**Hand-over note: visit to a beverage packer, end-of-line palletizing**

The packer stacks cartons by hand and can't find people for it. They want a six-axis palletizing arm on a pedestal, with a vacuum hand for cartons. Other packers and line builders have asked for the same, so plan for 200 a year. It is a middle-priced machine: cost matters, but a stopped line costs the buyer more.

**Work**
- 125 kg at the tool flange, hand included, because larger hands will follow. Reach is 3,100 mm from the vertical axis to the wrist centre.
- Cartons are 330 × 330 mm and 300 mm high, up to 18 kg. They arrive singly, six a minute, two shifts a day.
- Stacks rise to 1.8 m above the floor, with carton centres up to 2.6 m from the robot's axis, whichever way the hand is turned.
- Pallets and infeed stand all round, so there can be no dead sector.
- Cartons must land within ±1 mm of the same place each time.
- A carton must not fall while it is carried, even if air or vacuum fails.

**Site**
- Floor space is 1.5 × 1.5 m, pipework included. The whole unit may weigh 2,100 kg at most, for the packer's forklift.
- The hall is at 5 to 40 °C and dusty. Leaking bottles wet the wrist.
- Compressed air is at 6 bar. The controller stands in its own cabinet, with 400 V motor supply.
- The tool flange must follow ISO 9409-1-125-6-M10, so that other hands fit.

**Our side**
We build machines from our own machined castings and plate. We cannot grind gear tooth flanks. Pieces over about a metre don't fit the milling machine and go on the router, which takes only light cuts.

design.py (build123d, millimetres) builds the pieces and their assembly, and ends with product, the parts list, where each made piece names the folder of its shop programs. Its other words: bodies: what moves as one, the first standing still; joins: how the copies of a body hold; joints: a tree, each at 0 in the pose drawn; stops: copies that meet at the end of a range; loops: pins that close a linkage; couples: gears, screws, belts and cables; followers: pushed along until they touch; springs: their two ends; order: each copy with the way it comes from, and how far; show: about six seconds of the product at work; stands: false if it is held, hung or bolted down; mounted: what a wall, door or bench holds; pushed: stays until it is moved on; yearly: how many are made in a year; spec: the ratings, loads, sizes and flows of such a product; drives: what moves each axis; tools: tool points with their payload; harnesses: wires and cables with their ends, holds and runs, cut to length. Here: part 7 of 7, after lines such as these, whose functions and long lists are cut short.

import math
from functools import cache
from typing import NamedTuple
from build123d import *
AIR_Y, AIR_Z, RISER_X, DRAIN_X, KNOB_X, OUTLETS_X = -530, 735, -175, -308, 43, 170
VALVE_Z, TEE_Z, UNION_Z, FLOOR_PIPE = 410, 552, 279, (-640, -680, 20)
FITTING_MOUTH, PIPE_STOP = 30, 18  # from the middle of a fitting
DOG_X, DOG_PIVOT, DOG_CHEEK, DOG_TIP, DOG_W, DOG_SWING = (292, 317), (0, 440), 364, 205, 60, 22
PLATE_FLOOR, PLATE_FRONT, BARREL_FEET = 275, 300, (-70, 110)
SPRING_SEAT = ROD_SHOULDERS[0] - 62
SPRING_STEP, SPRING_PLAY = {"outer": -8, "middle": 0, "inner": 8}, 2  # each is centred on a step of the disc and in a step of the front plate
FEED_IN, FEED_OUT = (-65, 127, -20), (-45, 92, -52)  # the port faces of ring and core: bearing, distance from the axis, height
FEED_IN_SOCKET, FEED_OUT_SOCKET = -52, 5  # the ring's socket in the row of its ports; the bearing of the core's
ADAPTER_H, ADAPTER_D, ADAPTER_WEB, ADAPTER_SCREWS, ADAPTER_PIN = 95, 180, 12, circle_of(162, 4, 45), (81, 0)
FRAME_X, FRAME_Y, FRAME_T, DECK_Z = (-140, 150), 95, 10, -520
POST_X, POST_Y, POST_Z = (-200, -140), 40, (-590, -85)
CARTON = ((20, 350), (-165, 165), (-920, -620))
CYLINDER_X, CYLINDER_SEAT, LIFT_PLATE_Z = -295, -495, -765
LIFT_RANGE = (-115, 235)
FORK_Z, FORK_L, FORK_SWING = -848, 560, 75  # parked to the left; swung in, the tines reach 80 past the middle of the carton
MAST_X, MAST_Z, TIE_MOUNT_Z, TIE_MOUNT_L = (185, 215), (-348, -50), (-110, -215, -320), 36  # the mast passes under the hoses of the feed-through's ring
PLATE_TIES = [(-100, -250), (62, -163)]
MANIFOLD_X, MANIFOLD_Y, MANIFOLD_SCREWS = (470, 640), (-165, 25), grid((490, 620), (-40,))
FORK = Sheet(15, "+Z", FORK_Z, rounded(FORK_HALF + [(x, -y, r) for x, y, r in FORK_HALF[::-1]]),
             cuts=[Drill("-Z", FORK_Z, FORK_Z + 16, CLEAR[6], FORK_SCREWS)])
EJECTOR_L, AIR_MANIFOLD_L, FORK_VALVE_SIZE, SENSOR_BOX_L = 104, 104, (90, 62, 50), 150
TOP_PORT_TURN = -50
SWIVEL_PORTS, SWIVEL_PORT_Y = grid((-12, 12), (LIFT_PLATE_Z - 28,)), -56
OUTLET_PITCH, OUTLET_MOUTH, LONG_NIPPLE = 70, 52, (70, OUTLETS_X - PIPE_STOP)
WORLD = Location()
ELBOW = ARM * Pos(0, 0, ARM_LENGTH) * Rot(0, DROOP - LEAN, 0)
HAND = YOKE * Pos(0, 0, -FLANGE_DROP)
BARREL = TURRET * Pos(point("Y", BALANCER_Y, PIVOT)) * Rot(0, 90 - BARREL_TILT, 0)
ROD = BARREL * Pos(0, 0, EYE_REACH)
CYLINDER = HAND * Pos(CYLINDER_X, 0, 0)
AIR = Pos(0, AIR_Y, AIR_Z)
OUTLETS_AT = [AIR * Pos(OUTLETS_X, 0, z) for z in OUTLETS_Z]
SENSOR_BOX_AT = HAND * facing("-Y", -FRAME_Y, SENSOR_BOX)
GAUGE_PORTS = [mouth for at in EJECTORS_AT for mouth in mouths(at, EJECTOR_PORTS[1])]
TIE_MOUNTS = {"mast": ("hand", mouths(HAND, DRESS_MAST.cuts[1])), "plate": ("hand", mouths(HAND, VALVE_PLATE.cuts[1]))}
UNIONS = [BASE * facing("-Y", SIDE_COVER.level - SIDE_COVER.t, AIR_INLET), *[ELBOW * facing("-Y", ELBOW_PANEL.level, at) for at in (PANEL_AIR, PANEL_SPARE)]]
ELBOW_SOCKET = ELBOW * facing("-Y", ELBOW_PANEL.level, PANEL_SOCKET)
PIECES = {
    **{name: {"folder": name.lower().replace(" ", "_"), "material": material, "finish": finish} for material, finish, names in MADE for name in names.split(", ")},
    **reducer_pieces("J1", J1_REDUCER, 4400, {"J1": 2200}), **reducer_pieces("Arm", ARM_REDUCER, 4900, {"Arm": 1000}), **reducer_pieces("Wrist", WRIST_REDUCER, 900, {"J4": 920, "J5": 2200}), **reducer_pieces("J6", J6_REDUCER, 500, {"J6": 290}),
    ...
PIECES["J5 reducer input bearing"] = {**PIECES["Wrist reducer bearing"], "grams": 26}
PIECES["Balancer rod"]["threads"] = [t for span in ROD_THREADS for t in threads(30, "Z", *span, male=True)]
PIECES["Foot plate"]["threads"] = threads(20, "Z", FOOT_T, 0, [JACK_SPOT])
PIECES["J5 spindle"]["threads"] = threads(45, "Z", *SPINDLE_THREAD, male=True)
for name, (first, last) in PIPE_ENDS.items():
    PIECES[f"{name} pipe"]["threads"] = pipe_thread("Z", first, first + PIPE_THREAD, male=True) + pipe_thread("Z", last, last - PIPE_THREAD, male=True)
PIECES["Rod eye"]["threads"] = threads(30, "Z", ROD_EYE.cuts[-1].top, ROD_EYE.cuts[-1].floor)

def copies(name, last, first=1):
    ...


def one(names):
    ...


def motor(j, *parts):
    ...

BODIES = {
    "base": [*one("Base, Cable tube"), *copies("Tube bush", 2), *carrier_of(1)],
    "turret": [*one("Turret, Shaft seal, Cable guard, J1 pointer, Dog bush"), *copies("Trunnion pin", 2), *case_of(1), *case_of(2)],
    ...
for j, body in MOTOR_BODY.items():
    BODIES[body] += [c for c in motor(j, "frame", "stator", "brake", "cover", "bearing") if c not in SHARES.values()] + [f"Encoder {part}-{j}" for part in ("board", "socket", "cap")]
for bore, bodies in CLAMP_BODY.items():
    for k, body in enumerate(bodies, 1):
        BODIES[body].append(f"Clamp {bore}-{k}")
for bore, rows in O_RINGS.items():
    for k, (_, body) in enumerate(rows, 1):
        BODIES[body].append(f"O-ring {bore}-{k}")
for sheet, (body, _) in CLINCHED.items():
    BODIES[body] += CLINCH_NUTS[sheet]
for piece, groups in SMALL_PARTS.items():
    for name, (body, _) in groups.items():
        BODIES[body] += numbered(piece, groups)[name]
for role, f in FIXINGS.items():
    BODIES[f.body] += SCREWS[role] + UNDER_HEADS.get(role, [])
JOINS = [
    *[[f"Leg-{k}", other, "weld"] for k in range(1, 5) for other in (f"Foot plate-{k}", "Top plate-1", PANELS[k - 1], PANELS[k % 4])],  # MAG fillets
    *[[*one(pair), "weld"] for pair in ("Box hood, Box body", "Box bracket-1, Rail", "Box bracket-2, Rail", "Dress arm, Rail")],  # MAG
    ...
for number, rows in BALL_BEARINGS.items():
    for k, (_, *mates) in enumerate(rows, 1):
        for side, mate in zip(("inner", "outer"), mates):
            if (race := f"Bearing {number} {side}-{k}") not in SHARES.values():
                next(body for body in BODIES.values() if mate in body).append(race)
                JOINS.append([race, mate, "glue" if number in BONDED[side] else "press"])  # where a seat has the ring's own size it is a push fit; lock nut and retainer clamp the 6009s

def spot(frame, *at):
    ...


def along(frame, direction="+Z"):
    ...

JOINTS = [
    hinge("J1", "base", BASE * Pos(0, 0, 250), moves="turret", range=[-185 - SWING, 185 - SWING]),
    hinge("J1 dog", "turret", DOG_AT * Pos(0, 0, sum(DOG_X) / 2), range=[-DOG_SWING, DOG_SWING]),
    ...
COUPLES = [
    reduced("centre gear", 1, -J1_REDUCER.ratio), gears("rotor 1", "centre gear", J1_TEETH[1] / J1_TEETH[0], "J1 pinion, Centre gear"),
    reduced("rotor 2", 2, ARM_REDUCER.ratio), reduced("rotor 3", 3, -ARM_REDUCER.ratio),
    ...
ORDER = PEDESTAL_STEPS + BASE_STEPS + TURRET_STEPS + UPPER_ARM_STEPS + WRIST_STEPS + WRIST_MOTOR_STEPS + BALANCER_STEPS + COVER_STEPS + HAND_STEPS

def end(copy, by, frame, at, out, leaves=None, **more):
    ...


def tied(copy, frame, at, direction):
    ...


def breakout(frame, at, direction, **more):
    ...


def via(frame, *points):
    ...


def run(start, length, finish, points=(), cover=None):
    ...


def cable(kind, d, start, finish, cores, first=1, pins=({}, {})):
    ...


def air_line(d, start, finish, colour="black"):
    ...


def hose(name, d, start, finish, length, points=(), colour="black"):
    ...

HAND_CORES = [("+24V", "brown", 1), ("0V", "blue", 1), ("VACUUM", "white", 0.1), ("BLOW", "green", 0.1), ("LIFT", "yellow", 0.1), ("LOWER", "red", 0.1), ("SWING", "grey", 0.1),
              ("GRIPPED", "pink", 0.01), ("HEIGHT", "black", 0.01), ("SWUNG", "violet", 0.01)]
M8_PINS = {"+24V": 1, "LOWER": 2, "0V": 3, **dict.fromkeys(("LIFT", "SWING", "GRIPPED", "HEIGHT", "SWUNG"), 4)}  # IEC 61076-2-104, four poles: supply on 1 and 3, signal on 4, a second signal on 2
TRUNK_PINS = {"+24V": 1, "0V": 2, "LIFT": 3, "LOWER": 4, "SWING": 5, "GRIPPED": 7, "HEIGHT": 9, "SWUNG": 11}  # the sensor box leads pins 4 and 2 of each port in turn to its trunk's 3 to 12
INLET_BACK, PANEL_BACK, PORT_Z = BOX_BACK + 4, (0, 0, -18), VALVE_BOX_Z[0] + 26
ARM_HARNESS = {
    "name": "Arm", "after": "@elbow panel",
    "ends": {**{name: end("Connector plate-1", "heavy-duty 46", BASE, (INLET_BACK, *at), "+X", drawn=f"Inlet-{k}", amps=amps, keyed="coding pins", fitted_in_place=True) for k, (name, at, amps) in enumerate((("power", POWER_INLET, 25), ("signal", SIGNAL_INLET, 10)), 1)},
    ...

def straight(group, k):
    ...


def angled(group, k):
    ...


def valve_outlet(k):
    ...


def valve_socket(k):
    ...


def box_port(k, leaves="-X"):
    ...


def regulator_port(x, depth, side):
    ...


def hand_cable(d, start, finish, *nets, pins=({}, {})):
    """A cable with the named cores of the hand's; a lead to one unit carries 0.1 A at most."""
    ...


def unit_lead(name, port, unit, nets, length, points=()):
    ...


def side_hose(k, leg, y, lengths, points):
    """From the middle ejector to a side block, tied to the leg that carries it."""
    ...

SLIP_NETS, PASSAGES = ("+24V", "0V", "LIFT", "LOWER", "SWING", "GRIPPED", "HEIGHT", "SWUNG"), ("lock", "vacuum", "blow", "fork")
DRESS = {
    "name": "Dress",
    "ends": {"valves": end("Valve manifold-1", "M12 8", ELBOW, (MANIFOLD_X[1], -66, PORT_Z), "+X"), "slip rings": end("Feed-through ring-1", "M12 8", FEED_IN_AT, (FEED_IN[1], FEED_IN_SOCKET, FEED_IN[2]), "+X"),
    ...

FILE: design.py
TRUNK = {
    "name": "Trunk lead",
    "ends": {"slip rings": end("Feed-through core-1", "M12 8", HAND * Rot(0, 0, FEED_OUT_SOCKET), (ADAPTER_D / 2, 0, FEED_OUT[2]), "+X"), "box": end("Sensor box-1", "M12 12", SENSOR_BOX_AT, (0, -SENSOR_BOX_L / 2, 13), "-Y")},
    "holds": {f"tie {k}": tied(f"Tie mount-{k}", at, (0, 0, TIE_MOUNT_L + 3.5), "-Y") for k, at in enumerate(TIE_MOUNTS["mast"][1], 1)},
    "runs": [run("slip rings", 200, "tie 1", via(HAND, (200, -5, -56), (245, -60, -64))), run("tie 1", 106, "tie 2"), run("tie 2", 106, "tie 3"), run("tie 3", 150, "box", via(HAND, (225, -108, -372)))],
    "cables": [hand_cable(6.5, "slip rings", "box", *SLIP_NETS, pins=({}, TRUNK_PINS))],
}
FORK_LINES = {
    "name": "Fork lines",
    "ends": {"lock out": straight("core", 1), "lower out": valve_outlet(2), "swing 1 out": valve_outlet(3), "swing 2 out": valve_outlet(4), "height port": box_port(4, (-1, 0, -0.6)), "swung port": box_port(5, (-1, 0, -0.6)),
             "lock": end("Lift cylinder-1", "fitting", CYLINDER, (0, -68, CYLINDER_SEAT + 10), "-Y"), "lower": end("Lift cylinder-1", "fitting", CYLINDER * Rot(0, 0, TOP_PORT_TURN), (20, 0, CYLINDER_SEAT + 493), "+X"),
             **{f"swing {k}": end("Swivel body-1", "fitting", CYLINDER, (x, SWIVEL_PORT_Y, z), "-Y") for k, (x, z) in enumerate(SWIVEL_PORTS, 1)},
             "height": end("Lift cylinder-1", "M8 4", CYLINDER, (-32, 0, CYLINDER_SEAT + 390), "-X", along(HAND, "-Z")), "swung": end("Swivel body-1", "M8 4", CYLINDER, (-34, -40, LIFT_PLATE_Z - 28), "-Y")},
    "holds": {"plate": tied("Tie mount-4", HAND, (PLATE_TIES[0][0], -114, PLATE_TIES[0][1] + 15), "-X"), "post": breakout(HAND, (-195, -108, -242), (-1, 0.1, -0.1)),
              "cylinder": tied("Lift cylinder-1", CYLINDER, (-40, 0, CYLINDER_SEAT + 150), "-Z"), "swivel": breakout(CYLINDER, (-45, -115, -785), (0.7, 1, -0.5))},
    "runs": [run("lock out", 315, "plate", via(HAND, (78, -128, -85), (35, -118, -140), (-30, -110, -200))), *[run(f"{name} out", 131, "plate") for name in ("lower", "swing 1", "swing 2")],
             run("height port", 315, "plate", via(HAND, (110, -118, -274), (30, -108, -274))), run("swung port", 310, "plate", via(HAND, (110, -118, -282), (25, -108, -281))),
             run("plate", 97, "post", cover="spiral"), run("post", 310, "lower", via(HAND, (-255, -100, -200), (-258, -72, -60))), run("post", 300, "height", via(HAND, (-300, -92, -240), (-350, -45, -205))),
             run("post", 270, "cylinder", via(HAND, (-295, -90, -255), (-342, -40, -290)), "spiral"), run("cylinder", 260, "lock", via(HAND, (-350, -60, -440), (-325, -115, -480))),
             run("cylinder", 605, "swivel", via(HAND, (-375, -40, -510), (-435, -175, -670)), "spiral"), *[run("swivel", length, name) for name, length in (("swung", 50), ("swing 1", 72), ("swing 2", 90))]],
    "cables": [air_line(8, "lock out", "lock"), *[air_line(6, f"{name} out", name) for name in ("lower", "swing 1", "swing 2")],
               *[hand_cable(4, f"{name} port", name, "+24V", "0V", name.upper(), pins=(M8_PINS, M8_PINS)) for name in ("height", "swung")]],
}
EJECTOR_FEEDS = {
    "name": "Ejector feeds",
    "ends": {"vacuum out": straight("core", 2), "blow out": straight("core", 3), "vacuum": straight("units", 1), "blow": straight("units", 2)},
    "holds": {"plate": tied("Tie mount-5", HAND, (PLATE_TIES[1][0] - 8, -129, PLATE_TIES[1][1] + 10), (-1, 0, -0.8))},
    "runs": [run("vacuum out", 155, "plate", via(HAND, (102, -128, -85))), run("blow out", 175, "plate", via(HAND, (120, -120, -85))), run("plate", 150, "vacuum"), run("plate", 138, "blow")],
    "cables": [air_line(8, f"{name} out", name, "blue") for name in ("vacuum", "blow")],
}
HAND_LINES = [
    TRUNK, FORK_LINES, EJECTOR_FEEDS,
    hose("Fork feed", 8, straight("core", 4), straight("units", 3), 195, via(HAND, (140, -108, -80), (122, -120, -130)), "blue"),
    *[hose(f"{name} hose {k}", 8, angled(f"manifold {m}", k), angled(f"ejector {k}", m), length) for m, (name, length) in enumerate((("Ejector", 78), ("Blow-off", 49)), 1) for k in (1, 2, 3)],
    hose("Vacuum hose 1", 8, angled("ejector 3", 3), angled("top blocks", 1), 215, via(HAND, (178, -160, -462))),
    hose("Vacuum hose 2", 8, angled("ejector 3", 4), angled("top blocks", 2), 545, via(HAND, (265, -115, -420), (275, 10, -480), (232, 105, -490), (175, 150, -495))),
    hose("Vacuum hose 3", 8, angled("ejector 1", 3), angled("top blocks", 3), 350, via(HAND, (260, -135, -385), (328, -92, -460))),
    hose("Vacuum hose 4", 8, angled("ejector 1", 4), angled("top blocks", 4), 470, via(HAND, (275, -145, -365), (355, -75, -440), (325, 20, -493))),
    side_hose(5, "Pad leg-2", -POST_Y - FRAME_T - 4.5, (535, 215), via(HAND, (50, -178, -388), (-40, -140, -412), (-125, -112, -412), (-152, -62, -490))),
    side_hose(6, "Pad leg-1", POST_Y + FRAME_T + 4.5, (720, 215), via(HAND, (30, -178, -380), (-50, -150, -400), (-180, -85, -392), (-226, -5, -400), (-200, 66, -425), (-160, 70, -500))),
    hose("Regulator hose", 6, valve_outlet(1), regulator_port(24, 48, "-Y"), 210, via(HAND, (-60, -113, -216), (-120, -128, -214))),
    hose("Lifting hose", 6, regulator_port(-20, 22, "-X"), end("Lift cylinder-1", "fitting", CYLINDER, (26, 0, CYLINDER_SEAT + 40), "+X"), 330, via(HAND, (-238, -55, -270), (-228, -25, -400))),
    unit_lead("Lift valve lead", box_port(1), valve_socket(1), ("0V", "LIFT", "LOWER"), 150),
    unit_lead("Swing valve lead", box_port(2), valve_socket(2), ("0V", "SWING"), 120),
    unit_lead("Vacuum switch lead", box_port(3, (-1, 0, -0.6)), end("Vacuum switch-1", "lead", GAUGE_PORTS[0], (0, -9, 20), "-Y"), ("+24V", "0V", "GRIPPED"), 205, via(HAND, (132, -138, -255), (60, -146, -282))),
]
HARNESSES = [
    ARM_HARNESS, DRESS, *HAND_LINES,
    {"name": "Valve lead", "ends": {"elbow": end("Hand socket-1", "M17 12", ELBOW_SOCKET, (42, 0, 30), "+X", drawn="Hand plug-1"), "valves": end("Valve manifold-1", "M12 12", ELBOW, (MANIFOLD_X[0], -80, PORT_Z), "-X")},
     "runs": [run("elbow", 450, "valves", via(ELBOW, (385, -100, 90), (365, -112, 250), (375, -90, 370)))], "cables": [cable("10x0.25 robot cable", 6.5, "elbow", "valves", HAND_CORES)]},
    {"name": "Pressure switch lead", "ends": {"switch": end("Air unit-1", "lead", AIR, (RISER_X - 26, 0, -18), "-X"), "cabinet": {"by": "open", "at": [-486, -497, 479], "out": [1, 0, 0.6]}},
     "runs": [run("switch", 385, "cabinet", via(WORLD, (-245, -522, 672), (-347, -505, 567)))],
     "cables": [cable("2x0.25 control cable", 4, "switch", "cabinet", [("+24V", "brown", 0.01), ("AIR ON", "blue", 0.01)])]},
    hose("Supply hose", 10, end("Outlet coupling-1", "fitting", OUTLETS_AT[0], (OUTLET_MOUTH, 0, 0), "+X"), end("Bulkhead union-1", "fitting", UNIONS[0], (0, 0, 26), "+Z"), 1740,
         via(WORLD, (305, -535, 762), (273, -535, 851), (175, -520, 866), (12, -495, 815), (-197, -490, 775), (-392, -520, 805), (-471, -535, 911), (-480, -525, 1015), (-440, -430, 1035), (-307, -440, 1030), (-130, -420, 1045))),
    hose("Valve hose", 10, end("Bulkhead union-2", "fitting", UNIONS[1], (0, 0, 26), "+Z"), end("Valve manifold-1", "fitting", ELBOW, (MANIFOLD_X[0], -20, PORT_Z), "-X"), 585,
         via(ELBOW, (255, -148, 20), (335, -135, 150), (345, -105, 300), (385, -35, 385))),
]

# Rated and peak torque at the joint in N m (motor x ratio x 0.8 to 0.85, the reducer's rating at most), speed in degrees a second. The balancer takes about half of the load on J2.
RATINGS = {1: (4100, 10300, 130), 2: (4800, 12000, 115), 3: (4800, 12000, 125), 4: (790, 1950, 180), 5: (760, 1900, 180), 6: (470, 1150, 260)}
FORK_UNDER = CARTON[2][0] - FORK_Z - FORK.t - 0.2  # the lift at which the fork bears the carton

product = {
    "name": "Six-axis palletizing robot, 125 kg, on a pedestal with a vacuum hand",
    "yearly": 200,
    "pieces": PIECES,
    "bodies": BODIES,
    "joins": JOINS,
    "joints": JOINTS,
    "couples": COUPLES,
    "loops": [{"between": ["rod", "arm"], "at": spot(ROD), "axis": along(ROD, "+Y")}],
    "springs": [{"copy": f"{name.title()} spring-1", "from": ["barrel", spot(BARREL, 0, 0, PLATE_FLOOR + step)], "to": ["rod", spot(ROD, 0, 0, SPRING_SEAT + step)]} for name, step in SPRING_STEP.items()],
    "followers": [{"joint": "J1 dog", "between": one("J1 dog, J1 stop"), "pushed": True}],
    "stops": [{"joint": "fork lift", "at": end, "between": one("Lift rod, Lift cylinder")} for end in LIFT_RANGE] + [{"joint": "J1 dog", "at": side * DOG_SWING, "between": one("J1 dog, Turret")} for side in (-1, 1)],
    "drives": [*[{"joint": f"J{j}", "by": motor(j, "stator", "rotor"), "rated": rated, "peak": peak, "speed": speed, "brake": True, **({"with": f"J{j - 1}"} if j > 4 else {})} for j, (rated, peak, speed) in RATINGS.items()],  # motor 6 turns with J4 as well as J5
               {"joint": "fork lift", "by": one("Lift cylinder, Lift rod"), "rated": 285, "peak": 317, "speed": 400},
               {"joint": "fork swing", "by": one("Swivel body, Swivel table"), "rated": 4, "peak": 5, "speed": 120}],
    "tools": [{"on": "Tool flange-1", "at": spot(HAND), "payload_kg": 125}],
    "harnesses": HARNESSES,
    "order": ORDER,
    "show": [{"move": {"J2": -12, "J3": 2, "J5": 10, "fork lift": LIFT_RANGE[0]}, "seconds": 1}, {"move": {"fork swing": -FORK_SWING}, "seconds": 1.3},
             {"move": {"fork lift": FORK_UNDER}, "seconds": 0.2}, {"move": {"J1": -65, "J6": -65}, "seconds": 1.2}, {"move": {"fork lift": LIFT_RANGE[0]}, "seconds": 0.2}, {"move": {"fork swing": 0}, "seconds": 1.3},
             {"move": {"J2": 6, "J3": 8, "J5": -14, "fork lift": 120}, "seconds": 1}, {"move": {"J2": -15, "J3": 0, "J4": 25, "J5": 15}, "seconds": 1},
             {"move": {"J1": 0, "J2": 0, "J3": 0, "J4": 0, "J5": 0, "J6": 0, "fork lift": 0}, "seconds": 1.3}],
    "stands": False,
    "mounted": copies("Foot plate", 4) + copies("Anchor stud", 8),
    "spec": {"grams": 1115000 + 620000 + 55000,  # the arm, and estimates for the pedestal and for the hand with its dress and carton
             "flows": [{"of": "air", "bar": 6, "in": spot(Pos(FLOOR_PIPE), PIPE_STOP + 3), "out": spot(OUTLETS_AT[0], OUTLET_MOUTH - 3), "bore": 6}]},
}
